Our customers are small foundries and job shops that blast castings by hand, and they can't find people willing to do it all day. I'd like us to sell them a blasting cabinet with a six-axis collaborative arm that holds the nozzle. Say 40 a year, each built to order for one customer. The arm has to be ours too, so that we can swap a failed joint ourselves. It all lives in grit and dust.

Castings go up to 50 kg, 600 mm across and 300 mm tall. They come on a hoist, so they must be set down from straight above, no higher than 1.15 m. The arm carries 5 kg including the nozzle gear, turns its joints at 180 degrees a second, has an ISO 9409-1-50-4-M6 tool face and stands on the usual 132 mm circle of four M8. Any stop kills the jet at once and halts the arm within a second. If the power goes, the nozzle may sink 25 mm at most. Some customers will still want to work through gloves now and then. They have the pot, cyclone and dust collector: 32 mm blast hose, 76 mm suction hose, 100 mm extraction pipe. Supply is 6 bar and 230 V, about 300 W.

It has to pass a 2.2 m high door, take at most 3.2 m of floor length when ready for loading, and weigh under 500 kg. Keep parts and outside work below €22,000 a machine, and all tooling together below €15,000. We have a normal machine-building shop with sheet metal, welding, machining and paint, and the usual foundries, moulders, printers, grinders, hardeners, board houses and catalogue suppliers nearby.

---

**What sizes the machine**

Three loads matter. The first is a 50 kg casting set down carelessly, so I take 500 N on the rim of whatever carries it. The second is the arm at full stretch with 5 kg. The third, the jet, is small: 6 bar on a 6.4 mm bore is 0.6 × 32 = 19 N, perhaps 25 N with the jet's momentum. Weight and stiffness size the arm, not recoil.

**Getting a casting in from above**

A hoist can't reach under a roof, and a roof hatch would leak grit. So the work comes out sideways, on a trolley that runs 1,107 mm through a door in the end wall. The 800 mm table then stands 32 mm clear of the wall. Drawer slides would save the outer stand, but 500 N on the table's outer rim would then lever on the cabinet's wall with 500 N × 0.83 m = 415 N m. Rails on a floor stand avoid that.

The rails are 40 × 40 × 3 tube. With all 500 N on one wheel in the middle of the 1,310 mm inner span, they see 164 N m / 5.1 cm³ = 32 MPa and sag about 1 mm. The axles are 865 mm apart, so they practically span the table.

A powered table would be a seventh drive to buy and to seal. This one is turned by hand and pinned every 30°, which serves the price. Its spindle is the piece to watch: 500 N × 400 mm on a 25 mm shaft would give 130 MPa, against a yield of 215 in bar this thick. A sudden load counts double, at 260, so the spindle is 35 mm thick, for 95 MPa. Its two bearings, 35 × 62 × 14, then see 400 N m / 58 mm = 6.9 kN each, and may carry 10.

**Where the arm stands**

Inside the chamber, every seam of the arm would take rebounding grit. On a floor pedestal, its paths would need teaching again whenever the cabinet moved. So it stands outside on a column bolted to the cabinet's frame, its axis 150 mm from the wall, and reaches in through an open side.

The column is 101.6 × 4 tube, joined to its back plate by two 6 mm webs, 16 mm apart. Under 150 N m about the vertical, the webs let the tool swing about 0.2 mm at 0.94 m. One 12 mm web would allow ten times that.

**Six joints from two modules**

At 0.94 m, 5 kg asks 46 N m of the shoulder. With the links, and 5 kg on top of the nozzle gear, I estimate 108 N m there and 9.4 N m at the first wrist joint. A wrist-size gear with a 28 N m peak would fail at the shoulder. Large gears in the wrist would add 0.9 kg a joint at the far end. Hence two sizes, three of each.

| | Large | Small |
|---|---|---|
| Motor × 101 | 1.4 → 141 N m | 0.42 → 42 N m |
| Gear, rated / peak | 67 / 157 N m | 7.8 / 28 N m |
| Estimated worst holding load | 108 N m | 9.4 N m |

180°/s is 30 rpm, or 3,030 rpm at the motor, which is good for 3,100. The gears are bought strain wave units with crossed roller bearings; they are short and leave a hollow middle for wires.

**When the power goes**

A pin that locked the motor shaft solid would shock the gear. Instead a spring drops a pin between the arms of a twelve-armed steel star, which slips between two bronze rings. With 320 N of spring, friction of 0.15 on two faces and a 19.6 mm mean radius, the large one gives 1.9 N m, or about 190 N m at the joint. Each stack is run in and shimmed to 180.

The star may turn 30° before it is caught, which is 0.30° at the joint. Over shoulder, elbow and first wrist joint, with levers of 1,052, 627 and 234 mm to its tip, the nozzle sinks about 10 mm before the pins catch. The stars' slip after that adds to it: 94 N m on the shoulder gives 0.30° × 94 / (180 − 94) = 0.33°, or 6 mm, without gear friction. In the same way the elbow, with at most 94 × 627 / 1,052 = 56 N m, adds 1.5 mm, and the first wrist joint, with 9.4 N m on a star that slips at 18, adds 1.3. That makes about 19 mm in all; six arms would double it to 37. Whether the pin still drops into gaps this narrow at full speed is to be tested.

**Castings, tubes and caps at 40 a year**

We need 120 housings a year in each size and 40 elbow bends. Die-casting dies for three shapes would swallow the tooling budget, so these are sand-cast in A356, with one core each, and machined. The 240 caps are printed in nylon powder, with no mould at all.

One-piece cast links would need long cores. I use drawn 6061 tube, 86 × 5 and 75 × 2.5, bonded onto turned ends in a jig. 150 N m shears the forearm's shorter bond at about 0.8 MPa.

**Keeping grit where it belongs**

The shell is 3 mm sheet with 4 mm side walls. Each further millimetre on hood and back wall alone would add 26 kg. The hopper's flatter walls fall at 53° to a DN65 elbow and a spigot for the 76 mm hose, under a loose sieve. The back wall is lined with 3 mm rubber. So is the door between the bars of its frame, as it faces the jet. Two glove ports lie behind a bolted cover.

Each turning seam of the arm has a rubber band whose lip wipes the next face, with shaft seals and O-rings behind it. A bolted rim is there to clamp a soft jacket round the arm.

**Wires, hose and static**

Cables outside the arm would catch on castings and wear in the grit. One power pair, one data pair and an earth core run through the joints from board to board, loose between ties so that they can twist.

Blasting charges the work. Steel wheels on unpainted rail tops earth the table, and a bonding lead earths the nozzle. Two guides lead the blast hose in wide curves of 280 and 220 mm, but its free arches tighten to about 150 mm.

**Building and repairing it**

The cabinet is welded and painted, then fitted out. Each joint is built and run in on the bench. At its output, the link screws stay in keyholes: take off the band and slide ring, cut the wires' tie and unplug them under the cap, take out the locating screw, loosen the link screws, twist by 10° or 14°, and the joint comes away. The upper arm's two ends have plain screws, which come out. The trolley lifts off its rails, and the sieve then comes out through the door, a long reach of about 0.6 m.

**Against the brief**

The model below is still without the jacket, the guard round the arm outside, the pedal and switch for glove work, and wider arches for the hose, and they hold up its release.

- 50 kg casting, 600 × 300 mm: met, by the 800 mm table and its 35 mm spindle. Nozzle access to each casting is to be tested, as a nozzle pointing straight down has little room under the roof.
- Loading from above, below 1.15 m: met, at 1,032 mm.
- 5 kg payload: met, by estimate. With the nozzle gear counted in, the shoulder asks about 108 − 14 = 94 N m at full stretch. Its gear's rating of 67 is for its life at 2,000 rpm; by the catalogue, this size may carry a mean load of 108, which leaves 13% in hand. Work at 94 all day would cut that life to (67 / 94)³, about a third. Blasting needs about 35 N m, an estimate. The first wrist joint's 9.4 N m, with 5 kg on top of the nozzle gear, is over its gear's 7.8 too, but within that size's mean load of 11.
- 180°/s: the motors' 3,100 rpm allow it with 2% in hand; to be tested under load.
- Tool face and foot circle: met, with four M6 on 50 mm and four holes for M8 on 132 mm.
- Jet and arm stop: the blast valve vents without current, and the arm ramps down in 0.5 s; to be tested.
- Nozzle sinks 25 mm at most: not shown yet. From rest, with the brakes as shimmed, the sum is about 19 mm. What it sinks while the pins drop, and nearly as much slip again from that fall, must fit into the other 6; to be tested. With a quarter of the friction lost it would sink about 28 mm, a miss, so the slip torque at which a worn stack is shimmed again has to be set before release. How far a moving arm runs on is still to be calculated.
- Glove work: missed as yet. The ports are provided, and orders for it come with gloves, but a pedal for the jet, and a switch that stops the arm alone while the cover is off, have still to be worked into the safety circuit.
- Hoses and pipe: met, by a 32 mm bore in the nozzle holder, a 76.1 mm spigot and a 100 mm port.
- 6 bar: the pilot valves, regulator and gauge are rated for 10; the nozzle holder is to be tested. 230 V: met, by the ratings of lamp, control box and mains box. 300 W: missed at peaks. Lamp 50, control box 250 and 24 V controls 24 W make 324 W, and the box can draw up to 600 W at peaks; to be measured. Customers must be asked whether their supply bears that; if not, the box's draw must be limited.
- 2.2 m door: met, 1.92 m over the lamp with the arm parked.
- 3.2 m length: 2.79 m with the trolley out and the arm parked, but open until the guard is drawn within the rest.
- 500 kg: 440 kg estimated, without guard and jacket; their weight has still to be added.
- Grit and dust: missed until the jacket closes the chamber round the arm; seals to be tested.
- Joint swap: met by the keyholes and plugs.
- Cost and tooling: not costed, so neither the €22,000 nor the €15,000 is proven; both need quotes before release. Sand casting, printed caps, tube links and the hand-turned table serve them.

Some weak spots need work. The jacket still has to be designed, and fitted before any blasting, as the chamber isn't closed without it. The bars of the door's frame and the strip beside its latch stay bare of rubber, and must be watched for wear. The joints have no hard stops, so the controller's limits are set for each job before it first runs. A fixed guard must keep people off the arm outside; its shape has still to be worked out, from the space that the arm sweeps within those limits and the 0.41 m of length left. The twisting wires need a life test, and the hose's tight arches will wear first; they have still to be widened as far as roof and arm allow, by trial. The handbook has the hose checked there every day and changed before it wears thin, as a worn hose bursts.

design.py (build123d, millimetres) builds the pieces and their assembly, and ends with product, the parts list, where each made piece names the folder of its shop programs. Its other words: bodies: what moves as one, the first standing still; joins: how the copies of a body hold; joints: a tree, each at 0 in the pose drawn; stops: copies that meet at the end of a range; couples: gears, screws, belts and cables; cables: drawn only; order: each copy with the way it comes from, and how far; show: about six seconds of the product at work; bends: pressed aside as the other moves; carries: the load of its use; yearly: how many are made in a year; spec: the ratings, loads, sizes and flows of such a product; drives: what moves each axis; tools: tool points with their payload; harnesses: wires and cables with their ends, holds and runs, cut to length. Part 1 of 4:

FILE: design.py
"""Robot blasting cabinet: a six-axis collaborative arm on a column aims a nozzle at work on a turntable."""

import functools
import math
from types import SimpleNamespace

from build123d import *


# ---------------------------------------------------------------- Arm: axes and links
SHOULDER_HEIGHT = 89.2  # mounting face to axis 2
UPPER_ARM = 425  # axis 2 to axis 3
FOREARM = 392.25  # axis 3 to axis 4
TOOL_REACH = 82.3  # axis 5 to the tool face
BASE = (548, -150, 1018)  # middle of the mounting face
POSE = (155, -9.5, 101, 263, 263, -140)  # each output flange against its housing

FOOT_D, FOOT_RING, FOOT_NECK, FOOT_SEAT = 149, 15, 120, 10
FOOT_PCD, FOOT_HOLE, FOOT_POCKET, FOOT_DOWEL, FOOT_DOWEL_DEPTH = 132, 8.5, 15, 8, 10.5
DIAMOND_SHANK = 6
EARTH_R, EARTH_ANGLES, EARTH_POCKET, EARTH_THREAD = 53, (60, 120), (12, 7), 8  # two earth screws under the foot; a pocket's width and depth
GLAND_ANGLE, GLAND_Z, GLAND_M, GLAND_FACE, GLAND_DEPTH = -15, 7.5, 10, 73.5, 9
UPPER_D, UPPER_WALL = 86, 5
UPPER_DISC, UPPER_COLLAR = 5, 9
UPPER_SEAT, UPPER_SPIGOT, UPPER_BORE, BOND_PLAY = 77, 30, 71, 0.15  # the tubes are bonded on spigots
FORE_D, FORE_TIE, FORE_WALL = 75, 118, 2.5
FORE_LIP, FORE_SEAT, FORE_SPIGOT, FORE_HOLLOW, FORE_BORE, PLUG_FLOOR = 3, 70.6, 25, 66, 46, 9  # the forearm's end pieces
ELBOW_FACE, ELBOW_NECK, ELBOW_END = 55.5, 88, 13
PLUG_PILOT, PLUG_DEPTH, PLUG_PCD, PLUG_N, PLUG_BORE, PLUG_DOWEL_R = 50, 3, 36, 6, 22, 30
TOOL_D, TOOL_PCD, TOOL_RECESS, TOOL_RECESS_DEPTH, TOOL_PIN = 63, 50, 31.5, 6, 6  # ISO 9409-1-50-4-M6
TOOL_BARREL, TOOL_SEAM, TOOL_ROOM, TOOL_THREAD = 26.5, (6.3, 7.1), 21, 9
TOOL_SOCKET_Z, TOOL_SOCKET_FACE = -13.5, 36.3
TOOL_BOARD_D, TOOL_BOARD_PCD, TOOL_BOARD_LIFT = 50, 41, 2
BOND_ANGLE, BOND_Z, BOND_FACE, BOND_SEAT, SADDLE_BOND_Z = 210, -16, 37, 12, -27  # the screws of the nozzle's bonding lead
BOARD_T, FRICTION_T, WAVE_H, SLIDE_T, REBATE, PILOT_PLAY = 1.6, 1, 1.4, 1, 0.8, 0.1
GASKET_T, CAP_GAP = 2, 1.35  # the foam under a cap is squeezed by a third
STAR_ARMS, BRAKE_ANGLE, RATIO, SLIDE_ARC, LOCATING_L, LOCATING_DEPTH = 12, 105, 101, 358, 12, 3.25
BAND_STRETCH, BAND_LIP, BAND_PRESS = 1, (2.8, 0.9), 0.25  # the lip: height and thickness
MAGNET_T, DISC_SCREW, WIRE_BUSH = 4, 2, (1.5, 6, 2)  # the bush: flange, shank and the thread's relief
MAGNET_READER, DISC_READER, READER_GAP, LINES_PER_INCH = (3, 0.9), (4, 1.05), 1, 318  # MA730 and AEDR-9830: side and height
TIE_HOLE, GRIP_BORE, GRIP_L = 3, 2.5, 7  # what holds the bus wires
FUSED = {"J2": "+48V_FUSED", "J5": "+48V_WRIST"}  # the sockets that have a fuse
BUS, TOOL_NETS = ("+48V", "GND", "A", "B", "PE"), ("AI2", "AI3", "DI9", "DI8", "+24V", "DO9", "DO8", "GND")
PEG_OFFSET, PEG_TO_EDGE, PLUG_CUT = 5.82, 7.5, 15  # Micro-Fit header 43045-0600: its plug overhangs an edge within 10.16 of the peg
TOOL_PLUGS = {"J1": (-19.5, 0, 90), "J2": (6, 0, 90)}

# The two sizes of joint module. The origin is where the joint's axis (z, toward the cap) crosses the branch (x).
LARGE = SimpleNamespace(
    name="Large", barrel=119, branch=116, wall=4, out=65.5, side=70, blend=6, rim_z=36, rim_slope=22,
    m=4, n=12, pcd=102, pilot=90, pilot_l=5, disc=3, gap=4.8, band_t=2, twist=10, link_l=10, flange_t=12,  # the link flange
    cord=1.5, groove_d=87.6, groove_w=2, groove_z=1.2,  # O-ring on the pilot
    size=25, gear_d=110, gear_l=34, gear_pcd=102, ring_d=85, ring_l=12, ring_pcd=77, gear_screw=30, ring_screw=16,
    bulkhead=9, seal=(40, 4), web=1.5, bearing=(30, 42, 7), shaft_bore=24, tube=(22, 19),
    cam_bore=28, inner_seal=4, guide=(25, 8), bush_thread=(20, 1), bush_bore=16, magnet_reader=90, disc_reader=215, lines=1800,
    stator_d=85, stack=13, stack_z=-10.5, ends=5.5, air_d=63, rotor_bore=51, sleeve=93, deck=12,
    brake_d=34, brake_flats=32, brake_z=9, spring_h=3, shim=(35, 45, 1), friction_d=44, star_t=2, star_r=38.5, clip=(32.3, 1.5, 5.4), clip_land=4,
    brake_newtons=320, nest=3, brake_spring=(36, 44, 0.5, 3), preload_spring=(35.6, 41.6, 0.4, 4),  # bore, outside, thickness, waves
    pin_r=35.5, pin_d=5, coil=(16, 26), nose=(10, 1), plate_d=107, plate_t=4, hub_d=52,
    post_r=47.5, posts=(45, 135, 225, 315), lift=20, stud=10, board_d=104, notch=(44, 24), tie_y=6, tie_angle=270,
    bus_amps=5, brake_watts=4, plugs={"J1": (-41, 0, 270), "J2": (32, 6, 90), "J3": (32, -12, 90), "J4": (4, 44, 0), "J5": (24.5, 27, 90)},
    cap_wall=2.5, cap_screws=(20, 12, 12, 20), cap_reliefs=((180, 34, 40),),  # a raised panel: angle, width, top
    cap=((33, 22, 59.5, 0), (41, 20.5, 59, 0.2), (47, 16, 58, 0.7), (54, 11, 56, 1.6), (60, 7.5, 53.5, 2.4), (64, 5, 50, 3), (66.3, 4, 45, 3.5), (67, 3.5, 39, 4)),  # height, slope, radius, x
)
SMALL = SimpleNamespace(
    name="Small", barrel=75, branch=74, wall=3.5, out=47.65, side=47, blend=3.5, rim_z=27, rim_slope=20,
    m=3, n=8, pcd=62, pilot=52, pilot_l=4, disc=2.5, gap=4.15, band_t=1.5, twist=14, link_l=8, flange_t=9.5,  # the link flange
    cord=1, groove_d=50.4, groove_w=1.5, groove_z=0.8,  # O-ring on the pilot
    size=14, gear_d=70, gear_l=23.5, gear_pcd=64, ring_d=50, ring_l=7, ring_pcd=44, gear_screw=22, ring_screw=12,
    bulkhead=7, seal=(24, 3), web=1, bearing=(17, 26, 5), shaft_bore=13, tube=(12, 9.5),
    cam_bore=16, inner_seal=3, guide=(14, 6), bush_thread=(10, 0.5), bush_bore=7.5, magnet_reader=45, disc_reader=135, lines=1000,
    stator_d=50, stack=14, stack_z=-9.5, ends=4, air_d=35, rotor_bore=26, sleeve=57, deck=14,
    brake_d=20, brake_flats=18.6, brake_z=9, spring_h=1.4, shim=(20, 28, 0.5), friction_d=27, star_t=1.5, star_r=22.7, clip=(19, 1.2, 4), clip_land=2.9,
    brake_newtons=50, nest=1, brake_spring=(20.4, 27, 0.3, 3), preload_spring=(20.8, 25.6, 0.3, 3),  # bore, outside, thickness, waves
    pin_r=21, pin_d=3, coil=(11, 20), nose=(5, 0.5), plate_d=66, plate_t=3.5, hub_d=30.5,
    post_r=29, posts=(45, 180, 315), lift=15, stud=8, board_d=66, notch=(26, 16), tie_y=4, tie_angle=130,
    bus_amps=2, brake_watts=2, plugs={"J1": (-19, -1, 90), "J2": (16.3, 5, 90), "J3": (20, -8, 90), "J4": (8, 26, 0)},
    cap_wall=2, cap_screws=(12, 12, 12), cap_reliefs=((151, 17, 38), (180, 3, 51)),  # a raised panel, and the rib under the rear screw
    cap=((25, 20, 37.5, 0), (31, 18, 37.3, 0), (37, 13, 36.9, 0.1), (44, 8, 36.2, 0.3), (50, 4, 35, 0.5), (54.5, 1.5, 33.3, 0.7), (56.9, 0.3, 30.5, 0.8), (57.5, 0, 26.5, 0.8)),  # height, slope, radius, x
)
CAP_POST, CAP_BEAD, CAP_RELIEF = 10, 3.5, 0.5
for j in (LARGE, SMALL):  # heights along the axis, from the output to the cap
    j.ring_z = j.disc - j.out
    j.mouth = j.ring_z + j.gap
    j.seat = j.ring_z + j.gear_l
    j.floor = j.seat + j.bulkhead
    j.front_z = j.seat + j.seal[1] + j.web
    j.star_z = j.brake_z + FRICTION_T
    j.spring_z = j.brake_z - j.spring_h
    j.springs = [j.spring_z + n * j.brake_spring[2] for n in range(j.nest)]  # nested wave washers, whose forces add
    j.wave_h = j.brake_z - j.springs[-1]
    j.shim_z = j.spring_z - j.shim[2]
    j.flats_z = j.brake_z - 0.8
    j.clip_z = j.star_z + j.star_t + FRICTION_T
    j.rear_z = j.clip_z + j.clip[1] + j.clip_land
    j.hub_top = j.rear_z + j.bearing[2] + WAVE_H + 1.2
    j.plate_top = j.deck + j.plate_t
    j.board_z = j.plate_top + j.lift
    j.code_top = j.board_z - 5
    j.magnet_z = j.code_top + 0.5
    j.magnet_d = j.tube[0] + 8
    j.track_z = j.board_z - DISC_READER[1] - READER_GAP
    j.track_r = j.lines * 25.4 / LINES_PER_INCH / math.tau
    j.post_top = j.board_z + BOARD_T + CAP_POST
    j.stroke = j.star_t + 1
    j.code_r = j.pin_r - j.coil[0] / 2 - 0.7
    j.keyhole = 1.5 * j.m + 2.5
    j.slide_d = j.pcd + j.keyhole + 1.3
    j.link_depth = j.link_l - j.disc + 1.2
    j.pilot_depth = j.pilot_l + j.m + 1
    j.pocket_d = j.stator_d - 3.2
    j.pocket_z = j.stack_z - j.ends - 0.6
    j.cam_z = j.ring_z + 1
    j.shaft_z = j.cam_z + j.inner_seal + 0.5
    j.cam_top = j.shaft_z + j.ring_l + 1
    j.code_z = j.rear_z + j.bearing[2] + 0.5
    j.code_bore = j.bearing[0] - 1
    j.disc_screw_z = j.hub_top + 0.8
TOOL_L = TOOL_REACH - SMALL.out
FOOT_H = SHOULDER_HEIGHT - LARGE.out
UPPER_L = UPPER_ARM - 2 * (LARGE.side + UPPER_COLLAR)
FORE_L = FOREARM - ELBOW_NECK - SMALL.side - SMALL.disc - SMALL.gap - 2 * FORE_LIP

# ---------------------------------------------------------------- Blast tool
ADAPTER_BODY, ADAPTER_NECK, ADAPTER_L, ADAPTER_SEAT, ADAPTER_PITCH = 42, 36, 72, 13, 20
CLAMP_W, CLAMP_L, CLAMP_H, CLAMP_CAP, CLAMP_GAP, CLAMP_PITCH, CLAMP_PILOT = 64, 44, 36, 24, 1, 50, 2
SADDLE_SEAT = CLAMP_PILOT + 9 - CLAMP_H
NOZZLE_D, NOZZLE_BORE, NOZZLE_TIP, HOLDER_D, HOLDER_L, HOSE_D = 36, 6.4, 45, 50, 110, 32
NOZZLE_THREAD, NOZZLE_COLLAR, HOSE_BORE, NOZZLE_WASHER, HOLDER_SOCKET = (30, 22), (42, 5), 19, 3, 24.5  # the washer is squeezed by a sixth
HOLDER_NECK, HOSE_SCREW_Z = 42, (-95, -70)

PITCH = {2: 0.4, 2.5: 0.45, 3: 0.5, 4: 0.7, 5: 0.8, 6: 1, 8: 1.25, 10: 1.5, 12: 1.75}  # ISO metric coarse
CLEAR = {2.5: 2.7, 3: 3.4, 4: 4.5, 5: 5.5, 6: 6.6, 8: 9, 10: 11}
FLATS = {3: 5.5, 4: 7, 5: 8, 6: 10, 8: 13, 10: 16, 12: 18}

# ---------------------------------------------------------------- Cabinet: x from the back wall, y from the arm's side
DEPTH, WIDTH, HEIGHT, SILL, DECK = 1025, 1350, 1815, 1000, 830
KNEE, SLOPE = 1412, 55  # where the front starts to slope, and its angle
SHEET, WALL = 3, 4
MID_X, MID_Y, FRONT = DEPTH / 2, WIDTH / 2, DEPTH - SHEET
LEG_W, LEG_D, FRONT_FOOT, FRONT_FOOT_Y = 190, 85, (90, 200), 385
BORDER, NOTCH_X, RIM_PITCH = 35, 103, 152
TUBE, TUBE_WALL, BEAM_H, FRAME_LOW, FRAME_MID = 40, 3, 30, 40, 575
FRAME_X = SHEET + LEG_W + TUBE / 2
NOTCH_W, BEAM_TOP = DEPTH - 2 * NOTCH_X, DECK + SHEET + BEAM_H
GAUGE, RAIL_START, TRACK_END, RAIL_TOP = 605, -30, 2500, BEAM_TOP + TUBE
RAIL_X = (MID_X - GAUGE / 2, MID_X + GAUGE / 2)
STAND_Y, STAND_LOW, STAND_TIE, STAND_PAD, END_PLATE = (1440, TRACK_END - TUBE / 2), 60, 200, 12, (40, 50, 5)
HOPPER_TOP, HOPPER_OUTLET, HOPPER_LOW, TRACK_STOP = (805, 1170), 160, 170, (40, 85, 8)
SUCTION_D, SUCTION_WALL, SUCTION_BEND, SUCTION_L = 76.1, 2.9, 95, 100  # elbow DN65 to EN 10253, for a 76 mm hose
SIEVE_Z, SIEVE_SLOT, SIEVE_PITCH, SIEVE_GRID = 400, (105, 5), (117, 16), (3, 29)
SIEVE_BAR, SIEVE_BAR_PITCH, SIEVE_PLAY = 10, 340, 1.5
LOW_RAIL_Z, LOW_RAIL_H, SHELF = 20, 60, (550, 150, 4)
SHELF_TOP = LOW_RAIL_Z + LOW_RAIL_H + SHELF[2]
COLUMN_D, COLUMN_WALL, COLUMN_LOW, COLUMN_FLANGE, COLUMN_FLANGE_T = 101.6, 4, 575, 210, 10
WEB_X, WEB_T, WEB_H, BACK_PLATE, COLUMN_BOLT_X = 8, 6, 235, (104, 8), 37
SLEEVE_D, SLEEVE_WALL, MAGNET_LIFT = 16, 2.5, 10
TOP_BEAM, TOP_BEAM_X, LEDGE = (60, 40), 708, (10, 6)
LAMP_BOX, LAMP_X, LAMP_T, LAMP_FOOT, LAMP_OPENING = (345, 650, 105), 440, 1.5, 22, (240, 500)
INLET, INLET_AT, BAFFLE_H = (50, 360), (110, 950), 40  # air inlet in the roof
PORT_D, PORT_Z, PORT_L = 100, 915, 60  # extraction port
HOSE_ENTRY, GROMMET_D = (150, 1075), 40
HOSE_Y, HOSE_DIP_R, HOSE_DIP, HOSE_SWEEP_R, HOSE_RISE = 130, 280, 57, 220, 75  # behind the sill: radius and slope of the S down, and of the sweep up
SILL_GUSSET, SILL_GUSSET_X = (70, 52), 755
BEAM_LAP, WELD_PLAY = 10, 0.3  # the backing frame laps the sill beam and sits astride the rails
LINING_Y, LINING_TOP, STRIP = (60, WIDTH - 10), 1790, (1200, 36, 2)
WINDOW_S, WINDOW, PANE, WINDOW_FRAME, KNOB_GRID = 230, (420, 250), (470, 300, 6), (620, 345), (470, 370)  # s runs up the slope
SEAL_W, PANE_SEAL, PANE_GAP, PANE_REST, PANE_REST_PITCH = 12, 4, 2.75, (10, 15, 50), 300  # the window's foam is squeezed by about a third
BUFFER_D, BUFFER_X, BUFFER_Z = 12, 994, (1110, 1310)
DOOR_SEAL, DOOR_LIP, LATCH_RAMP = 9, 1.5, 4  # the lip bends 3 mm at 0.03 N a mm of length: 50 N at the latch
SPACER_D, SPACER_L, CLINCH_HOLE, RIVET_NUT_HOLE = 12, PANE[2] + 2 * PANE_GAP, 8.7, 9
PENDANT, PENDANT_AT, PENDANT_PITCH, PENDANT_LIFT = (335, 235, 38), (180, 203), 240, 16
PEG_D, PEG_L, PEG_S, PEG_HOLE, PEG_KNURL = 6, 20, 70, 6.5, 6.7  # the pendant hangs on two pins
PANEL, PANEL_AT = (170, 212, 18), (1115, 171)
GLOVE_Y, GLOVE_Z, GLOVE_PORT, GLOVE_STUDS, COVER_T = 240, 1177, (150, 250), (92, 82, 151), 2
RECESS_W, RECESS_LOW, RECESS_TOP, RECESS_BACK = 585, 705, 970, 936
REGULATOR_AT, GAUGE_AT, VALVE_Y, VALVE_S = (190, 70), (-45, 72), (-150, -50, 50, 150), 18
DESK_PLATE, DESK_PLATE_S, EDGE_STUD_Y, EDGE_STUD_S, EDGE_STUD_Z = (570, 112, 2), 60, WIDTH - 22, 365, 1140
BOX, BOX_AT, BOX_LEG_X = (435, 268, 287), (574, -150, 241), 130
TABLE_D, TABLE_T, TABLE_TOP, SKIRT_H, SPINDLE_D, COLLAR_D = 800, 6, 1032, 35, 35, 50
TROLLEY_W, TROLLEY_Y, TROLLEY_TOP, TROLLEY_H, WHEEL_Y = 535, 250, 965, 55, (285, 1150)  # the axles span the table
WHEEL_D, WHEEL_W, WHEEL_GAP, WHEEL_SEAT, WHEEL_CAP, WHEEL_BEARING, AXLE_D, AXLE_THREAD = 60, 36, 7, 8, 5, (15, 32, 9), 12.5, 14
HUB_D, HUB_LOW, HUB_TOP, HUB_FLANGE, HUB_PCD, TABLE_BEARING, TABLE_SEAL = 76, 905, 985, (116, 8), 98, (35, 62, 14), (40, 62, 7)
AXLE_CLIP, TOP_BEARING = WHEEL_GAP + WHEEL_SEAT + 2 * WHEEL_BEARING[2], HUB_TOP - TABLE_SEAL[2] - 1 - TABLE_BEARING[2]
TRAVEL = TRACK_END - TUBE - WIDTH - SHEET
TROLLEY_RIB, RIB_Y, SHUTTER_LAP, SHUTTER_PLAY, LIP_H = (50, 6), 47, 12, 2, 22
HANDLE_D, HANDLE_W, HANDLE_OUT, HANDLE_BEND, HANDLE_Z = 12, 160, 55, 20, 950
INDEX_N, INDEX_HOLE, INDEX_STROKE, INDEX_POST = 12, 10, 8, (34, 20)  # the table is turned by hand and pinned
CATCH_X, CATCH_LUG = 690, (36, 30, 6)  # a second plunger pins the trolley at its outer stop
HINGE_AT, HINGE_Z, DOOR_OPEN, DOOR_SWING, DOOR_GAP, DOOR_TUBE, DOOR_LOW = (-10, WIDTH - 4), (1120, 1690), 81, 175, 6, 30, 1005
DOOR_FRAME, LATCH_AT = (50, 925, 1030, 1450), (965, 1210)  # the frame: x from, to; z from, to
SWITCH_X, SWITCH_Y, MAINS_BOX, MAINS_BOX_AT = 600, WIDTH - 19, (110, 300, 300), (1000, 1450)
BLAST_VALVE, BLAST_VALVE_AT = (30, 80, 32), (1060, 1000)
PILOT_HOSE, PORT_PITCH, VALVE_PORT, REGULATOR_PORT, GAUGE_SHANK, GAUGE_PORT = 4, 10, -38, -68, 20, -34  # the desk's push-in ports
ARM_CABLE_D, PENDANT_CABLE_D, CORD_D, CLIP_Z, CLIP_SCREW, CLIP_T = 6, 11, 8, 7, 11, 3
ARM_PLUG, ARM_PLUG_H, FERRITE_AT, FERRITE_L, EARTH_AT = (672, -70, BOX_AT[2] + BOX[2]), 38, (655, -135, 755), 42, (1200, 950)
SKIRT_D, PORT_WALL, BRACKET_T, DOOR_TUBE_WALL = TABLE_D - 4, 2, 2, 2
INDEX_Y, INDEX_Z = MID_Y + SKIRT_D / 2 + 28, TABLE_TOP - TABLE_T - SKIRT_H / 2
BRACE_ANGLE, BRACE_Z, BRACE_W, BRACE_SPAN = 18, 1280, 60, DOOR_FRAME[1] - DOOR_FRAME[0] - 2 * DOOR_TUBE
LATCH_REACH, WORK_AT = SHEET + DOOR_GAP + WALL, (535, 690)


# ---------------------------------------------------------------- Features that many pieces share
def polar(r, angle):
    return (r * math.cos(math.radians(angle)), r * math.sin(math.radians(angle)))


def circle_of(pcd, n, start=None):
    """Places on a bolt circle; they straddle the x axis unless a start angle is given."""
    return [polar(pcd / 2, (180 / n if start is None else start) + 360 * k / n) for k in range(n)]


def rod(d, z0, z1, mode=Mode.ADD):
    with Locations((0, 0, (z0 + z1) / 2)):
        Cylinder(d / 2, abs(z1 - z0), mode=mode)


def bore(d, z0, z1):
    rod(d, z0, z1, Mode.SUBTRACT)


def block(x0, x1, y0, y1, z0, z1, mode=Mode.ADD):
    with Locations(((x0 + x1) / 2, (y0 + y1) / 2, (z0 + z1) / 2)):
        Box(x1 - x0, y1 - y0, z1 - z0, mode=mode)


def tapped(m, z, depth):
    """A blind thread from the face at z (downward if depth is negative), drilled two pitches deeper."""
    bore(m, z, z + depth)
    bore(round(m - PITCH[m], 2), z, z + depth + math.copysign(2 * PITCH[m], depth))


def turned(outside, inside=None, edge=0.3):
    """A body of revolution from steps (diameter, from z, to z), with its outer corners chamfered."""
    corners = lambda steps: [(d / 2, z) for d, z0, z1 in steps for z in (z0, z1)]
    ring = corners(outside) + corners(inside or [(0, outside[0][1], outside[-1][2])])[::-1]
    ring = [Vector(p) for p, q in zip(ring, ring[1:] + ring[:1]) if math.dist(p, q) > 1e-6]
    points = []
    for before, at, after in zip(ring[-1:] + ring, ring, ring[1:] + ring[:1]):
        a, b = at - before, after - at
        size = min(edge, 0.4 * a.length, 0.4 * b.length)
        square = a.normalized().cross(b.normalized()).Z > 0.99 and at.X > 0 and size > 0.12
        points += [at - a.normalized() * size, at + b.normalized() * size] if square else [at]
    with BuildSketch(Plane.XZ) as section:
        Polygon(*points, align=None)
    revolve(section.sketch, Axis.Z)


def sleeve(d, bore_d, length):
    with BuildPart() as ring:
        rod(d, 0, length)
        bore(bore_d, 0, length)
    return ring.part


def radial(angle, z):
    """A frame whose z points outward from the axis."""
    return Pos(0, 0, z) * Rot(0, 0, angle) * Rot(0, 90, 0)


def side_face(j):
    """The frame of a housing's side face: z outward, x toward the cap."""
    return Pos(j.side, 0, 0) * Rot(0, 90, 0) * Rot(0, 0, 180)


def rim_plane(j, above=0):
    return Plane(Pos(0, 0, j.rim_z) * Rot(0, -j.rim_slope, 0)).offset(above)


def post_places(j):
    return [polar(j.post_r, angle) for angle in j.posts]


def link_socket(j):
    """What takes a link flange, below z = 0: pilot bore, ring of threads, and the thread of the locating screw."""
    bore(j.pilot, -j.pilot_depth, 0)
    with Locations((0, 0, -0.2)):
        Cone(j.pilot / 2 - 0.1, j.pilot / 2 + 0.3, 0.4, mode=Mode.SUBTRACT)
    with Locations(*circle_of(j.pcd, j.n)):
        tapped(j.m, 0, -j.link_depth)
    with Locations(radial(0, -j.pilot_l - 0.5)):
        bore(3, j.pilot / 2 - 1, j.barrel / 2 + 3)


def pilot_steps(j):
    """The pilot of a link flange, with its O-ring groove: the ring is squeezed by a fifth."""
    low = -j.groove_z - j.groove_w
    return [(j.pilot - PILOT_PLAY, -j.pilot_l, low), (j.groove_d, low, -j.groove_z), (j.pilot - PILOT_PLAY, -j.groove_z, 0)]


def locating_notch(j):
    with BuildSketch(Plane.XY.offset(-j.pilot_l)) as notch:
        with Locations((j.pilot / 2, 0)):
            SlotCenterToCenter(5, 3.2)
    extrude(notch.sketch, amount=1.1, mode=Mode.SUBTRACT)


def keyholes(j):
    """The heads pass the round ends, and a twist brings the slots under them."""
    with BuildSketch() as one:
        SlotArc(Edge.make_circle(j.pcd / 2, start_angle=0, end_angle=j.twist), CLEAR[j.m] - 0.1)
        with Locations(polar(j.pcd / 2, j.twist)):
            Circle(j.keyhole / 2)
    with BuildSketch() as ring:
        with PolarLocations(0, j.n, 180 / j.n):
            add(one.sketch)
    return ring.sketch


# ---------------------------------------------------------------- Joint modules: made pieces
def housing_skin(j):
    """Barrel and branch with their blend, longer than the housing at all three ends."""
    with BuildPart() as skin:
        with Locations(Rot(0, 0, 180)):
            rod(j.barrel, -j.barrel, j.barrel)
        with Locations(Rot(0, 90, 0)):
            rod(j.branch, 0, j.barrel)
        fillet([e for e in skin.edges() if e.geom_type not in (GeomType.CIRCLE, GeomType.LINE)], j.blend)
    return skin.part


def housing_room(j, stock=0):
    """The cored room: round the motor's sleeve, under the cap, and the wires' way out through the branch"""
    with BuildPart() as room:
        with Locations(Rot(0, 90, 0)):
            rod(j.branch - 2 * j.wall, 0, j.side - j.flange_t)
        split(bisect_by=Plane.XY.offset(j.floor))
        with Locations(Rot(0, 90, 0)):
            rod(j.pilot - 3, 0, j.side + 1)
        bore(j.barrel, -j.barrel, j.floor)
        with Locations(Rot(0, 0, 180)):
            rod(j.barrel - 2 * j.wall, j.floor, j.side)
        bore(j.sleeve, j.floor, j.deck + stock)
        for angle in j.posts:  # ribs that take the standoffs; the two toward the branch stand free
            with Locations(Rot(0, 0, angle)):
                block(0, j.barrel / 2 - j.wall - 0.4 * (not 90 < angle < 270), -j.m - 1, j.m + 1, j.floor, j.deck + stock, Mode.SUBTRACT)
        rod(j.pocket_d - 3, j.floor, j.deck)
        bore(j.bearing[1] + 7, j.floor, j.pocket_z + stock)
        rod(j.pocket_d, j.stack_z if stock else j.pocket_z, j.deck + stock)  # round the coils' ends it is milled with the stator's seat
        block(0, j.sleeve / 2 + 1, -5, 5, j.stack_z + j.stack, j.deck + stock)  # slot for the motor's leads
    return room.part


def housing(j):
    with BuildPart() as case:
        add(housing_skin(j))
        block(-j.barrel, j.side, -j.barrel, j.barrel, j.mouth, j.barrel, Mode.INTERSECT)
        split(bisect_by=rim_plane(j), keep=Keep.BOTTOM)
        add(housing_room(j), mode=Mode.SUBTRACT)
        bore(j.gear_d + 0.04, j.mouth, j.seat)
        with Locations((0, 0, j.mouth + 0.2)):
            Cone(j.gear_d / 2 + 0.32, j.gear_d / 2 - 0.08, 0.4, mode=Mode.SUBTRACT)
        bore(j.seal[0], j.seat, j.seat + j.seal[1])
        bore(j.bearing[1] - 4, j.seat, j.front_z)
        bore(j.bearing[1] + 0.03, j.front_z, j.stack_z)
        bore(j.stator_d + 0.05, j.stack_z, j.deck)
        with Locations(*circle_of(j.gear_pcd, j.n, gear_start(j))):
            bore(j.m, j.seat, j.floor)
        with Locations(*post_places(j)):
            tapped(j.m, j.deck, -2 * j.m)
        with Locations(side_face(j)):
            link_socket(j)
    return case.part


def gear_start(j):
    """The gear's screws lie between the ribs."""
    return j.posts[0] - 180 / j.n


def cap_dome(j, inset=0):
    """Sections that are round in plan and level out from the sloping rim to the crown."""
    sections = []
    for (z, slope, r, x), upward in zip(j.cap, (0, 0, 0.1, 0.25, 0.5, 0.8, 0.95, 1)):
        r, z, tilt = r - inset * math.sqrt(1 - upward**2), z - inset * upward, math.radians(slope)
        plane = Plane(Pos(x, 0, z + x * math.tan(tilt)) * Rot(0, -slope, 0))
        sections.append(Wire([Edge.make_ellipse(r / math.cos(tilt), r, plane)]))
    return Solid.make_loft(sections)


def cap_seats(j):
    """Where the heads of the cap's screws bear."""
    return [(x, y, j.post_top + length - 5.5) for (x, y), length in zip(post_places(j), j.cap_screws)]


def cap(j):
    with BuildPart() as room:
        add(cap_dome(j, j.cap_wall))
        with Locations(*post_places(j)):
            bore(2 * j.m + 3.4, j.post_top, j.barrel)
    with BuildPart() as reliefs:  # on the tall side
        for angle, width, top in j.cap_reliefs:
            with Locations(Rot(0, 0, angle)):
                block(0, j.barrel, -width / 2, width / 2, 0, top)
        add(cap_dome(j, -CAP_RELIEF), mode=Mode.INTERSECT)
    with BuildPart() as lid:
        rod(j.barrel + 1.4, 0, j.barrel)
        split(bisect_by=rim_plane(j, CAP_GAP + CAP_BEAD), keep=Keep.BOTTOM)
        add(cap_dome(j))
        add(reliefs.part)
        split(bisect_by=rim_plane(j, CAP_GAP))
        add(room.part, mode=Mode.SUBTRACT)
        for x, y, z in cap_seats(j):
            with Locations((x, y)):
                rod(2 * j.m + 1.4, j.post_top, z - 1)
                bore(CLEAR[j.m], j.post_top, z)
                bore(2 * j.m + 0.6, z, j.barrel)
    return lid.part


def cap_gasket(j):
    stretch = 1 / math.cos(math.radians(j.rim_slope))
    with BuildPart() as gasket:
        with BuildSketch():
            Ellipse(j.barrel / 2 * stretch, j.barrel / 2)
            Ellipse((j.barrel / 2 - 3) * stretch, j.barrel / 2 - 3, mode=Mode.SUBTRACT)
        extrude(amount=GASKET_T)
    return gasket.part


def keyhole_steps(j):
    return pilot_steps(j) + [(j.branch, 0, j.disc - REBATE), (j.slide_d, j.disc - REBATE, j.disc)]


def output_flange(j):
    """Its collar centres it on the gear's rigid ring; z = 0 is the face that meets the next link."""
    with BuildPart() as flange:
        turned(keyhole_steps(j) + [(j.ring_d + 3.5, j.disc, j.disc + 2)], [(j.tube[0] - 0.5, -j.pilot_l, j.disc), (j.ring_d + 0.04, j.disc, j.disc + 2)])
        extrude(keyholes(j), amount=j.disc, mode=Mode.SUBTRACT)
        with Locations(*circle_of(j.ring_pcd, j.n)):
            bore(CLEAR[j.m], -j.pilot_l, j.disc)
        locating_notch(j)
    return flange.part


def ground_seats(j):
    """On the motor shaft: the wave generator's, 0.03 tight; the seal's and front bearing's, and the rear bearing's, 0.01 tight."""
    d = j.bearing[0] + 0.01
    return [(j.cam_bore + 0.03, j.shaft_z, j.cam_top), (d, j.cam_top, j.front_z + j.bearing[2]), (d, j.rear_z, j.code_z)]


def motor_shaft(j, stock=0):
    """Hollow, with the cable tube's guide bush in its upper end; the rotor is bonded on, and two flats drive the friction rings"""
    cam, front, rear = [(d + stock, z0, z1) for d, z0, z1 in ground_seats(j)]
    rotor, clip_top = j.stack_z - 1, j.clip_z + j.clip[1]
    with BuildPart() as shaft:
        turned([cam, front, (j.brake_d, front[2], rotor - 1.2), (j.rotor_bore + 3, rotor - 1.2, rotor), (j.rotor_bore - 0.04, rotor, j.shim_z), (j.shim[0], j.shim_z, j.flats_z),
                (j.brake_d, j.flats_z, j.clip_z - 0.1), (j.clip[0], j.clip_z - 0.1, clip_top), (j.brake_d, clip_top, j.rear_z), rear, (j.code_bore - 0.02, rear[2], j.code_top)],
               [(j.shaft_bore, j.shaft_z, j.code_top - j.guide[1]), (j.guide[0], j.code_top - j.guide[1], j.code_top)])
        with PolarLocations(j.brake_flats / 2, 2):
            block(0, 5, -j.brake_d / 2, j.brake_d / 2, j.flats_z, j.rear_z, Mode.SUBTRACT)
    return shaft.part


def tube_seats(j):
    """Ground in line: 0.03 tight in the output flange, the track of inner seal and guide bush, and the magnet ring's seat."""
    d = j.tube[0]
    return [(d - 0.47, -j.out - j.pilot_l, j.ring_z), (d, j.ring_z, j.magnet_z), (d - 0.52, j.magnet_z, j.magnet_z + MAGNET_T - 0.2)]


def cable_tube(j, stock=0):
    """Turns with the output: it keeps the wires off the motor shaft and carries the absolute encoder's ring"""
    steps = [(d + stock, z0, z1) for d, z0, z1 in tube_seats(j)]
    low, top = steps[0][1], steps[-1][2]
    with BuildPart() as tube:
        turned(steps, [(j.tube[1], low, top)], 0.15 + stock / 2)
        if not stock:
            bore(j.bush_thread[0], top - WIRE_BUSH[1] - 2, top)
    return tube.part


def wire_bush(j):
    """Screws into the cable tube and clamps the magnet ring; the wires bend over its flared mouth. z = 0 is the ring's face"""
    (m, pitch), (flange, shank, relief), rim = j.bush_thread, WIRE_BUSH, j.tube[0] + 0.8
    with BuildPart() as bush:
        turned([(m, -shank, -relief), (m - 1.3 * pitch, -relief, 0), (rim, 0, flange)],
               [(j.bush_bore, -shank, -0.5), (j.bush_bore + 0.6, 0.7, 0.7), (j.bush_bore + 2.4, flange, flange)], 0.2)
        block(-rim, rim, -1.25, 1.25, flange - 0.6, flange, Mode.SUBTRACT)  # for a blade
    return bush.part


def wire_notch(j):
    with BuildSketch() as notch:
        with Locations((j.notch[0] + 15, 0)):
            RectangleRounded(30, j.notch[1], 3.5)
    return notch.sketch


def bearing_plate(j):
    """Piloted in the stator's bore; holds the rear bearing and takes the solenoid's heat to the housing"""
    outer, low, recess, lip = j.bearing[1], j.deck - 2, j.rear_z - 0.9, j.hub_top - 1.2
    with BuildPart() as plate:
        turned([(j.stator_d, low, j.deck), (j.plate_d, j.deck, j.plate_top), (j.hub_d, j.plate_top, j.hub_top)],
               [(j.stator_d - 2.6, low, j.deck + 0.8), (j.friction_d + 1.5, j.deck + 0.8, recess), (outer + 0.01, recess, lip), (outer - 5, lip, j.hub_top)])
        with Locations(*post_places(j)):
            bore(CLEAR[j.m], j.deck, j.plate_top)
        with Locations(polar(j.pin_r, BRAKE_ANGLE)):
            bore(j.nose[0], j.deck, j.plate_top)
        extrude(wire_notch(j), amount=j.hub_top, mode=Mode.SUBTRACT)
    return plate.part


def brake_star(j):
    """Once the pin has caught an arm, it slips between its two keyed rings. Each stack is run in and then shimmed, in steps of 0.1, to slip at
    180 N m (large) or 18 N m (small) at the joint, within 5%; the shims drawn give that at a friction of 0.15. With a quarter lost it still holds
    the 107.7 and 9.4 N m of the loaded arm; the gears bear 284 and 54 in an emergency stop"""
    with BuildPart() as star:
        with BuildSketch() as outline:
            Circle(j.friction_d / 2 + 1)
            with PolarLocations(j.star_r / 2, STAR_ARMS, BRAKE_ANGLE + 180 / STAR_ARMS):
                Rectangle(j.star_r - 0.4, 1.5 * j.pin_d)
            fillet(outline.vertices(), 1)
            Circle(j.brake_d / 2 + 0.15, mode=Mode.SUBTRACT)
        extrude(amount=j.star_t)
    return star.part


def friction_ring(j):
    with BuildPart() as ring:
        rod(j.friction_d, 0, FRICTION_T)
        with BuildSketch() as hole:
            Circle(j.brake_d / 2 + 0.15)
            Rectangle(j.brake_flats + 0.2, j.friction_d, mode=Mode.INTERSECT)
        extrude(hole.sketch, amount=FRICTION_T, mode=Mode.SUBTRACT)
    return ring.part


def slide_ring(j):
    """A slit ring that is sprung over the link screws and carries the band"""
    with BuildPart() as ring:
        with BuildSketch(Plane.XZ):
            with Locations((j.slide_d / 2, 0)):
                Rectangle(SLIDE_T, j.gap + REBATE - 0.3, align=(Align.MIN, Align.MIN))
        revolve(axis=Axis.Z, revolution_arc=SLIDE_ARC)
    return ring.part


def band_section(j):
    """The outside and the inside from the foot up, as (radius, z)."""
    seat, (lip, t), top = j.slide_d / 2 + SLIDE_T, BAND_LIP, j.gap + REBATE + BAND_PRESS
    grip, outer, shoulder = seat - BAND_STRETCH / 2, seat + j.band_t, top - lip
    return ([(outer, 0), (outer, shoulder), (seat + t, shoulder), (outer - 0.3, top)], [(grip, 0), (grip, shoulder), (seat, shoulder), (outer - 0.3 - t, top)])


def band(j):
    """Under size, so that it grips the slide ring; its greased lip leans outward and wipes the face across the gap."""
    outside, inside = band_section(j)
    with BuildPart() as ring:
        with BuildSketch(Plane.XZ):
            Polygon(*outside, *inside[::-1], align=None)
        revolve(axis=Axis.Z)
    return ring.part


def tie_holes(j):
    """For the bus's cable ties, one hole's width inside the notch and the rim; x points to that edge."""
    return Pos(j.notch[0] - 1.5 * TIE_HOLE, j.tie_y), Rot(0, 0, j.tie_angle) * Pos(j.board_d / 2 - 1.5 * TIE_HOLE, 0)


def drive_board(j):
    with BuildPart() as board:
        with BuildSketch():
            Circle(j.board_d / 2)
            Circle(j.tube[0] / 2 + 1, mode=Mode.SUBTRACT)
            with Locations(*tie_holes(j)):
                Circle(TIE_HOLE / 2, mode=Mode.SUBTRACT)
            add(wire_notch(j), mode=Mode.SUBTRACT)
            with Locations(polar(j.pin_r, BRAKE_ANGLE)):
                Circle(j.coil[0] / 2 + 0.5, mode=Mode.SUBTRACT)
            with Locations(*post_places(j)):
                Circle({3: 3.2, 4: 4.3}[j.m] / 2, mode=Mode.SUBTRACT)
            if j is LARGE:
                with Locations((j.plugs["J1"][0] + PEG_OFFSET, j.plugs["J1"][1])):
                    Circle(1.5, mode=Mode.SUBTRACT)
                    with Locations((PEG_TO_EDGE, 0)):  # open under the plug, into the centre hole
                        RectangleRounded(25, PLUG_CUT, 1.5, align=(Align.MIN, Align.CENTER), mode=Mode.SUBTRACT)
        extrude(amount=BOARD_T)
    return board.part


# ---------------------------------------------------------------- Joint modules: bought units
def race(j, play):
    """The vee of the crossed rollers between the gear's two races, from the output side up."""
    r, z, depth = j.ring_d / 2 + play, (j.ring_z + j.ring_l + j.seat - j.m) / 2, j.m - 1
    return [(r, z - depth), (r + depth, z), (r, z + depth)]


def gear_case(j):
    """Outer race with the hat-shaped flexspline."""
    teeth, low, hat, inner = j.size * 1.27, j.ring_z + j.ring_l, j.seat - j.m + 1, j.ring_d / 2 + 0.1
    with BuildPart() as case:
        with BuildSketch(Plane.XZ):
            Polygon((inner, low), (j.gear_d / 2, low), (j.gear_d / 2, j.seat - 0.5), (j.gear_d / 2 - 0.5, j.seat), (inner, j.seat), (inner, j.seat - 0.5),
                    (teeth - 0.8, j.seat - 0.5), (teeth - 0.8, j.ring_z + 1), (teeth, j.ring_z + 1), (teeth, j.seat - 1.2), (inner, j.seat - 1.2), (inner, hat), *race(j, 0.1)[::-1], align=None)
        revolve(axis=Axis.Z)
        with Locations(*circle_of(j.gear_pcd, j.n, gear_start(j))):
            bore(CLEAR[j.m], low, j.seat)
    return case.part


def gear_output(j):
    """Rigid ring with the inner race, placed like the output flange."""
    teeth, top = j.size * 1.27 + 0.1, j.seat - j.m + 1
    with BuildPart() as ring:
        with BuildSketch(Plane.XZ):
            with Locations((0, j.out)):
                Polygon((teeth, j.ring_z), (j.ring_d / 2 - 0.4, j.ring_z), (j.ring_d / 2, j.ring_z + 0.4), *race(j, 0), (j.ring_d / 2, top), (teeth + 1, top),
                        (teeth + 1, j.ring_z + j.ring_l), (teeth, j.ring_z + j.ring_l), align=None)
        revolve(axis=Axis.Z)
        with Locations(*circle_of(j.ring_pcd, j.n)):
            bore(j.m, j.disc, j.disc + 2.5 * j.m)
    return ring.part


def wave_generator(j):
    d, low, top = j.size * 2.54 - 1.8, j.cam_z, j.ring_z + j.ring_l
    with BuildPart() as cam:
        turned([(d, low, top), (j.bearing[0] + 5, top, j.cam_top)], [(j.cam_bore, low, j.cam_top)])
        with BuildSketch(Plane.XY.offset(low), Plane.XY.offset(top - 0.6)):  # the thin ball bearing's open sides
            Circle(0.47 * d)
            Circle(0.39 * d, mode=Mode.SUBTRACT)
        extrude(amount=0.6, mode=Mode.SUBTRACT)
    return cam.part


def stator(j):
    with BuildPart() as stack:
        rod(j.stator_d, 0, j.stack)
        bore(j.air_d, 0, j.stack)
        with BuildSketch(Plane.XY.offset(-j.ends), Plane.XY.offset(j.stack)):  # the ends of 18 coils
            Circle(j.stator_d / 2 - 2.2)
            Circle(j.air_d / 2 + 1, mode=Mode.SUBTRACT)
            with PolarLocations(j.stator_d / 2, 18, 10):
                Rectangle(j.stator_d / 2, 1, mode=Mode.SUBTRACT)
        extrude(amount=j.ends)
    return stack.part


def rotor(j):
    with BuildPart() as ring:
        turned([(j.air_d - 1.2, -1, j.stack + 1)], [(j.rotor_bore, -1, j.stack + 1)])
        with PolarLocations(j.air_d / 2, 16):  # gaps between the magnets
            block(-2.6, 0, -0.3, 0.3, -1, j.stack + 1, Mode.SUBTRACT)
    return ring.part


def solenoid(j):
    """Screws into the bearing plate; its spring drops the pin when the current stops."""
    with BuildPart() as coil:
        turned([(j.nose[0], 0.8 - j.plate_t, 0), (j.coil[0], 0, j.coil[1])])
        bore(j.pin_d + 0.08, -j.plate_t, 2)
        bore(j.pin_d + 2.2, 2, 10 + j.stroke)
        with PolarLocations(j.coil[0] / 2, 2):  # spanner flats
            block(-0.5, 1, -5, 5, j.coil[1] - 4, j.coil[1], Mode.SUBTRACT)
    return coil.part


def brake_pin(j):
    with BuildPart() as pin:
        turned([(j.pin_d, j.star_z + j.stroke - j.plate_top, 2 + j.stroke), (j.pin_d + 2, 2 + j.stroke, 10 + j.stroke)])
    return pin.part


def disc_screw(j):
    """The mouth of the set screw's thread in the code disc's hub, toward the low side of the housing's rim."""
    return radial(200, j.disc_screw_z) * Pos(0, 0, j.code_bore / 2 + DISC_SCREW)


def code_disc(j):
    """Its track lies on a rim that stands up round the magnet ring."""
    with BuildPart() as disc:
        turned([(j.code_bore + 2 * DISC_SCREW, j.code_z, j.code_top - 1), (2 * j.code_r, j.code_top - 1, j.track_z)],
               [(j.code_bore, j.code_z, j.code_top), (2 * j.track_r - 4, j.code_top, j.track_z)], 0)
        with Locations(disc_screw(j)):
            bore(DISC_SCREW, -DISC_SCREW - 1, 0)
    return disc.part


def guide_bush(j):
    return sleeve(j.guide[0], j.tube[0] + 0.05, j.guide[1])


def magnet_ring(j):
    return sleeve(j.magnet_d, j.tube[0] - 0.5, MAGNET_T)


def brake_shim(j):
    bore_d, outer, t = j.shim
    return sleeve(outer, bore_d + 0.1, t)


def make_wire_grip(hole):
    """Slit; pressed into its hole, it closes on the bus wires."""
    with BuildPart() as grip:
        turned([(hole + 2.5, -1, 0), (hole + 0.3, 0, GRIP_L)], [(GRIP_BORE, -1, GRIP_L)], 0.6)
    return grip.part


def reader_places(j):
    """Under the board. The magnet reader, beside its ring, tells which of the motor's turns the joint is in; the disc reader, over its track, counts within that turn."""
    return polar((j.magnet_d + MAGNET_READER[0]) / 2 + READER_GAP, j.magnet_reader), polar(j.track_r, j.disc_reader)


def reader_frame(j, k):
    return Pos(*reader_places(j)[k], j.board_z) * Rot(0, 0, (j.magnet_reader, j.disc_reader)[k])


def reader(side, height):
    with BuildPart() as chip:
        block(-side / 2, side / 2, -side / 2, side / 2, -height, 0)
    return chip.part


def make_magnet_reader():
    return reader(*MAGNET_READER)


def make_disc_reader():
    return reader(*DISC_READER)


# ---------------------------------------------------------------- Joint modules: each made piece in its two sizes
def make_large_housing():
    return housing(LARGE)


def make_large_cap():
    return cap(LARGE)


def make_large_cap_gasket():
    return cap_gasket(LARGE)


def make_large_output_flange():
    return output_flange(LARGE)


def make_large_motor_shaft():
    return motor_shaft(LARGE)


def make_large_cable_tube():
    return cable_tube(LARGE)


def make_large_wire_bush():
    return wire_bush(LARGE)


def make_large_bearing_plate():
    return bearing_plate(LARGE)


def make_large_brake_star():
    return brake_star(LARGE)


def make_large_friction_ring():
    return friction_ring(LARGE)


def make_large_slide_ring():
    return slide_ring(LARGE)


def make_large_band():
    return band(LARGE)


def make_large_drive_board():
    return drive_board(LARGE)


def make_small_housing():
    return housing(SMALL)


def make_small_cap():
    return cap(SMALL)


def make_small_cap_gasket():
    return cap_gasket(SMALL)


def make_small_output_flange():
    return output_flange(SMALL)


def make_small_motor_shaft():
    return motor_shaft(SMALL)


def make_small_cable_tube():
    return cable_tube(SMALL)


def make_small_wire_bush():
    return wire_bush(SMALL)


def make_small_bearing_plate():
    return bearing_plate(SMALL)


def make_small_brake_star():
    return brake_star(SMALL)


def make_small_friction_ring():
    return friction_ring(SMALL)


def make_small_slide_ring():
    return slide_ring(SMALL)


def make_small_band():
    return band(SMALL)


def make_small_drive_board():
    return drive_board(SMALL)


# ---------------------------------------------------------------- Links
def make_foot():
    with BuildPart() as foot:
        turned([(FOOT_D, 0, FOOT_RING), (FOOT_NECK, FOOT_RING, FOOT_H - 2), (LARGE.branch, FOOT_H, FOOT_H)], [(LARGE.pilot, 0, FOOT_H)], 0.8)
        with Locations(*circle_of(FOOT_PCD, 4)):
            bore(FOOT_HOLE, 0, FOOT_H)
            bore(FOOT_POCKET, FOOT_SEAT, FOOT_H)
        with Locations(*circle_of(FOOT_PCD, 2)):
            bore(FOOT_DOWEL + 0.02, 0, FOOT_DOWEL_DEPTH)
            bore(FOOT_DOWEL - 0.2, 0, FOOT_DOWEL_DEPTH + 1)
        with Locations((0, 0, FOOT_H)):
            link_socket(LARGE)
        with Locations(radial(GLAND_ANGLE, GLAND_Z)):
            block(-FOOT_H, FOOT_H, -20, 20, GLAND_FACE, FOOT_D, Mode.SUBTRACT)
            bore(GLAND_M, GLAND_FACE - GLAND_DEPTH, GLAND_FACE)
            bore(GLAND_M - PITCH[GLAND_M], 0, GLAND_FACE)
        for angle in EARTH_ANGLES:  # open to the bore, so that the arm lifts off with its cable and earth
            with BuildSketch(Plane.XY.rotated((0, 0, angle))):
                SlotCenterPoint((LARGE.pilot / 2, 0), (EARTH_R, 0), EARTH_POCKET[0])
            extrude(amount=EARTH_POCKET[1], mode=Mode.SUBTRACT)
            with Locations(polar(EARTH_R, angle)):
                tapped(4, EARTH_POCKET[1], EARTH_THREAD)
    return foot.part


def make_upper_arm_flange():
    top = UPPER_COLLAR + UPPER_SPIGOT
    with BuildPart() as flange:
        turned(pilot_steps(LARGE) + [(LARGE.branch, 0, UPPER_DISC), (UPPER_D + 7, UPPER_DISC, UPPER_DISC), (UPPER_D + 3, UPPER_COLLAR, UPPER_COLLAR), (UPPER_SEAT - BOND_PLAY, UPPER_COLLAR, top)],
               [(UPPER_BORE, -LARGE.pilot_l, top)])
        with Locations(*circle_of(LARGE.pcd, LARGE.n)):
            bore(CLEAR[LARGE.m], 0, UPPER_DISC)
        locating_notch(LARGE)
    return flange.part


def link_tube(d, wall, length, seat, spigot):
    """Its faced ends set the link's length and square its flanges; the bored seats take their spigots."""
    depth = spigot + 1
    with BuildPart() as tube:
        turned([(d, 0, length)], [(seat, 0, depth), (d - 2 * wall, depth + 1, length - depth - 1), (seat, length - depth, length)])
    return tube.part


def make_upper_arm_tube():
    return link_tube(UPPER_D, UPPER_WALL, UPPER_L, UPPER_SEAT, UPPER_SPIGOT)


def elbow_body(inset, top, end):
    """A dome on the elbow's axis that flows into a neck tapering to the forearm."""
    r, root, tip = LARGE.branch / 2 - inset, LARGE.branch / 2 - 3 - inset, FORE_D / 2 + 0.5 - inset
    with BuildPart() as body:
        with BuildSketch(Plane.XZ):
            with BuildLine():
                Polyline((0, -r), (0, top), (-r, top), (-r, 0))
                RadiusArc((-r, 0), (0, -r), -r)
            make_face()
        revolve(axis=Axis.Z)
        with BuildSketch(Plane.XZ):
            with BuildLine():
                Polyline((ELBOW_NECK + 6, -tip), (ELBOW_NECK + 6, 0), (12, 0), (12, -root))
                Spline((12, -root), (50, 9 - root), (ELBOW_NECK + 6, -tip), tangents=((1, 0.15), (1, 0)))
            make_face()
        revolve(axis=Axis.X)
        split(bisect_by=Plane.YZ.offset(end), keep=Keep.BOTTOM)
    return body.part


def elbow_room():
    with BuildPart() as room:
        add(elbow_body(LARGE.wall, ELBOW_FACE, ELBOW_NECK - ELBOW_END))
        split(bisect_by=Plane.XY.offset(ELBOW_FACE - LARGE.flange_t), keep=Keep.BOTTOM)
        rod(LARGE.pilot - 3, 0, ELBOW_FACE)
    return room.part

def make_elbow_bend():
    with BuildPart() as bend:
        add(elbow_body(0, ELBOW_FACE, ELBOW_NECK))
        add(elbow_room(), mode=Mode.SUBTRACT)
        with Locations(Pos(0, 0, ELBOW_FACE) * Rot(0, 0, 180)):
            link_socket(LARGE)
        with Locations(Pos(ELBOW_NECK, 0, 0) * Rot(0, 90, 0)):
            bore(PLUG_PILOT, -PLUG_DEPTH, 0)
            bore(PLUG_BORE, -ELBOW_END, 0)
            with Locations(*circle_of(PLUG_PCD, PLUG_N)):
                bore(5, -ELBOW_END, 0)
            with Locations((PLUG_DOWEL_R, 0)):
                bore(3.98, -6, 0)
                bore(3.8, -7, 0)
    return bend.part


def make_forearm_plug():
    low, top = 0.5 - PLUG_DEPTH, FORE_LIP + FORE_SPIGOT
    with BuildPart() as plug:
        turned([(PLUG_PILOT - 0.04, low, 0), (FORE_D, 0, FORE_LIP), (FORE_SEAT - BOND_PLAY, FORE_LIP, top)], [(PLUG_BORE, low, PLUG_FLOOR), (FORE_HOLLOW, PLUG_FLOOR, top)])
        with Locations(*circle_of(PLUG_PCD, PLUG_N)):
            bore(CLEAR[5], low, top)
        with Locations((PLUG_DOWEL_R, 0)):
            bore(4.1, 0, top)
    return plug.part


def make_forearm_tube():
    return link_tube(FORE_D, FORE_WALL, FORE_L, FORE_SEAT, FORE_SPIGOT)


def make_forearm_tie():
    with BuildPart() as tie:
        add(sleeve(FORE_D + 2.6, FORE_D, 4.8))
        block(-3, 3, FORE_D / 2 + 0.5, FORE_D / 2 + 5.5, -1.5, 6.3)
    return tie.part


def make_forearm_flange():
    """Its bore lets a long driver through to the screws in the elbow."""
    j = SMALL
    lip = j.disc + j.gap
    top = lip + FORE_LIP + FORE_SPIGOT
    with BuildPart() as flange:
        turned(keyhole_steps(j) + [(j.pilot + 1.5, j.disc, lip), (FORE_D, lip, lip + FORE_LIP), (FORE_SEAT - BOND_PLAY, lip + FORE_LIP, top)],
               [(FORE_BORE, -j.pilot_l, lip + 2 * FORE_LIP), (FORE_HOLLOW, lip + 2 * FORE_LIP, top)])
        extrude(keyholes(j), amount=j.disc, mode=Mode.SUBTRACT)
        locating_notch(j)
    return flange.part


FLANGE_BOND, SADDLE_BOND = radial(BOND_ANGLE, BOND_Z) * Pos(0, 0, BOND_FACE), radial(180, SADDLE_BOND_Z) * Pos(0, 0, CLAMP_W / 2)


def make_tool_flange():
    face, barrel, (near, far) = -TOOL_L, SMALL.barrel, TOOL_SEAM
    with BuildPart() as flange:
        turned([(TOOL_D, face, face + 6.5), (barrel - 3, face + 6.5, face + 6.5), (barrel, -TOOL_BARREL, -far), (barrel - 0.6, -far, -near), (barrel, -near, 0)],
               [(TOOL_RECESS, face, face + TOOL_RECESS_DEPTH), (0, face + TOOL_RECESS_DEPTH, -TOOL_ROOM), (SMALL.pilot, -TOOL_ROOM, 0)], 0.5)
        link_socket(SMALL)
        with Locations(*circle_of(TOOL_PCD, 4)):
            tapped(6, face, TOOL_THREAD)
        with Locations((TOOL_PCD / 2, 0)):
            bore(TOOL_PIN, face, face + 6)
            bore(TOOL_PIN - 0.2, face, face + 7)
        with Locations(*circle_of(TOOL_BOARD_PCD, 2)):
            tapped(2.5, -TOOL_ROOM, -5.5)
        with Locations(radial(0, TOOL_SOCKET_Z)):
            bore(8, SMALL.pilot / 2 - 1, SMALL.barrel)
            bore(12, TOOL_SOCKET_FACE, SMALL.barrel)
        with Locations(FLANGE_BOND):
            bore(BOND_SEAT, 0, 2)
            tapped(4, 0, -EARTH_THREAD)
    return flange.part


def make_tool_board():
    with BuildPart() as board:
        rod(TOOL_BOARD_D, 0, BOARD_T)
        with Locations(*circle_of(TOOL_BOARD_PCD, 2)):
            bore(CLEAR[2.5], 0, BOARD_T)
    return board.part


def make_tool_socket():
    with BuildPart() as socket:
        turned([(8, -5, 0), (10, 0, 2), (8, 2, 10)])
        bore(5.5, 7, 10)
    return socket.part


def make_socket_cap():
    with BuildPart() as lid:
        turned([(11, 3, 11.5)], [(8, 3, 10), (0, 10, 11.5)], 0.5)
    return lid.part


def make_foot_gland():
    with BuildPart() as gland:
        turned([(GLAND_M, -6, 0), (12.5, 0, 13), (9, 17, 17)])
        with BuildSketch():
            RegularPolygon(6.5, 6, major_radius=False, rotation=30)
        extrude(amount=3)
        bore(ARM_CABLE_D, -6, 17)
    return gland.part


# ---------------------------------------------------------------- Blast tool
def make_tool_adapter():
    with BuildPart() as adapter:
        turned([(TOOL_RECESS - 0.04, -4, 0), (TOOL_D, 0, ADAPTER_BODY), (ADAPTER_NECK - 0.04, ADAPTER_BODY, ADAPTER_L)], edge=0.6)
        with Locations(*circle_of(TOOL_PCD, 4)):
            bore(CLEAR[6], 0, ADAPTER_SEAT)
            bore(10.5, ADAPTER_SEAT, ADAPTER_BODY)
        with Locations((TOOL_PCD / 2, 0)):
            bore(TOOL_PIN - 0.02, 0, 6)
            bore(TOOL_PIN - 0.2, 0, 7)
        with Locations(*circle_of(ADAPTER_PITCH, 2)):
            tapped(6, ADAPTER_L, -13)
    return adapter.part


def clamp_half(height):
    """A block below the nozzle's axis, which runs along y."""
    with BuildSketch(Plane.XY.offset(-height)) as outline:
        RectangleRounded(CLAMP_W, CLAMP_L, 6)
    extrude(outline.sketch, amount=height - CLAMP_GAP / 2)
    with Locations(Rot(90, 0, 0)):
        bore(NOZZLE_D, -CLAMP_L, CLAMP_L)


def make_nozzle_saddle():
    """The nozzle's seat and the bonding screw's thread are masked, and stay bare."""
    with BuildPart() as saddle:
        clamp_half(CLAMP_H)
        bore(ADAPTER_NECK, -CLAMP_H, CLAMP_PILOT - CLAMP_H)
        with Locations(*circle_of(ADAPTER_PITCH, 2)):
            bore(CLEAR[6], -CLAMP_H, 0)
            bore(10.5, SADDLE_SEAT, 0)
        with Locations(*circle_of(CLAMP_PITCH, 2, 0)):
            tapped(6, -CLAMP_GAP / 2, -13)
        with Locations(SADDLE_BOND):
            tapped(4, 0, -EARTH_THREAD)
    return saddle.part


def make_nozzle_clamp():
    with BuildPart() as clamp:
        clamp_half(CLAMP_CAP)
        with Locations(*circle_of(CLAMP_PITCH, 2, 0)):
            bore(CLEAR[6], -CLAMP_CAP, 0)
    return clamp.part


def make_nozzle():
    """Its collar ahead of the clamp and the holder behind it lock it against recoil and the hose's pull."""
    back, ahead, (m, shank), (collar, width) = -CLAMP_L / 2, CLAMP_L / 2 + 0.2, NOZZLE_THREAD, NOZZLE_COLLAR
    with BuildPart() as nozzle:
        turned([(m, back - shank, back), (NOZZLE_D, back, ahead), (collar, ahead, ahead + width), (NOZZLE_D, ahead + width, NOZZLE_TIP - 15), (26, NOZZLE_TIP, NOZZLE_TIP)],
               [(HOSE_BORE, back - shank, back - shank), (NOZZLE_BORE, -15, -5), (10, NOZZLE_TIP, NOZZLE_TIP)])
    return nozzle.part


def make_nozzle_washer():
    return sleeve(NOZZLE_THREAD[0] - 1, HOSE_BORE + 0.5, NOZZLE_WASHER)


HOSE_SCREWS = [radial(90 * k, HOSE_SCREW_Z[k % 2]) * Pos(0, 0, HOLDER_NECK / 2 - 1) for k in range(4)]  # they bite into the hose's wall


def make_nozzle_holder():
    with BuildPart() as holder:
        turned([(HOLDER_NECK, -HOLDER_L, -55), (HOLDER_D, -48, 0)], [(HOSE_D, -HOLDER_L, -30), (HOSE_BORE, -30, -HOLDER_SOCKET), (NOZZLE_THREAD[0], -HOLDER_SOCKET, 0)], 1)
        with Locations(*HOSE_SCREWS):
            bore(4, -6, 0)
            bore(8.5, 0, 2)
    return holder.part


# ---------------------------------------------------------------- Standard parts
def hexagon(flats, z0, z1, mode=Mode.ADD):
    with BuildSketch(Plane.XY.offset(z0)) as outline:
        RegularPolygon(flats / 2, 6, major_radius=False)
    extrude(outline.sketch, amount=z1 - z0, mode=mode)


@functools.cache
def make_cap_screw(m, length):
    """ISO 4762"""
    head, key = {2.5: (4.5, 2), 3: (5.5, 2.5), 4: (7, 3), 5: (8.5, 4), 6: (10, 5), 8: (13, 6)}[m]
    with BuildPart() as screw:
        turned([(m, -length, 0), (head, 0, 0.9 * m), (head - 0.2 * m, m, m)], edge=0)
        hexagon(key, 0.45 * m, m, Mode.SUBTRACT)
    return screw.part


@functools.cache
def make_button_screw(m, length):
    """ISO 7380"""
    with BuildPart() as screw:
        turned([(m, -length, 0), (1.9 * m, 0, 0.1 * m), (1.55 * m, 0.37 * m, 0.37 * m), (m, 0.55 * m, 0.55 * m)], edge=0)
        hexagon({3: 2, 4: 2.5, 5: 3}[m], 0.2 * m, m, Mode.SUBTRACT)
    return screw.part
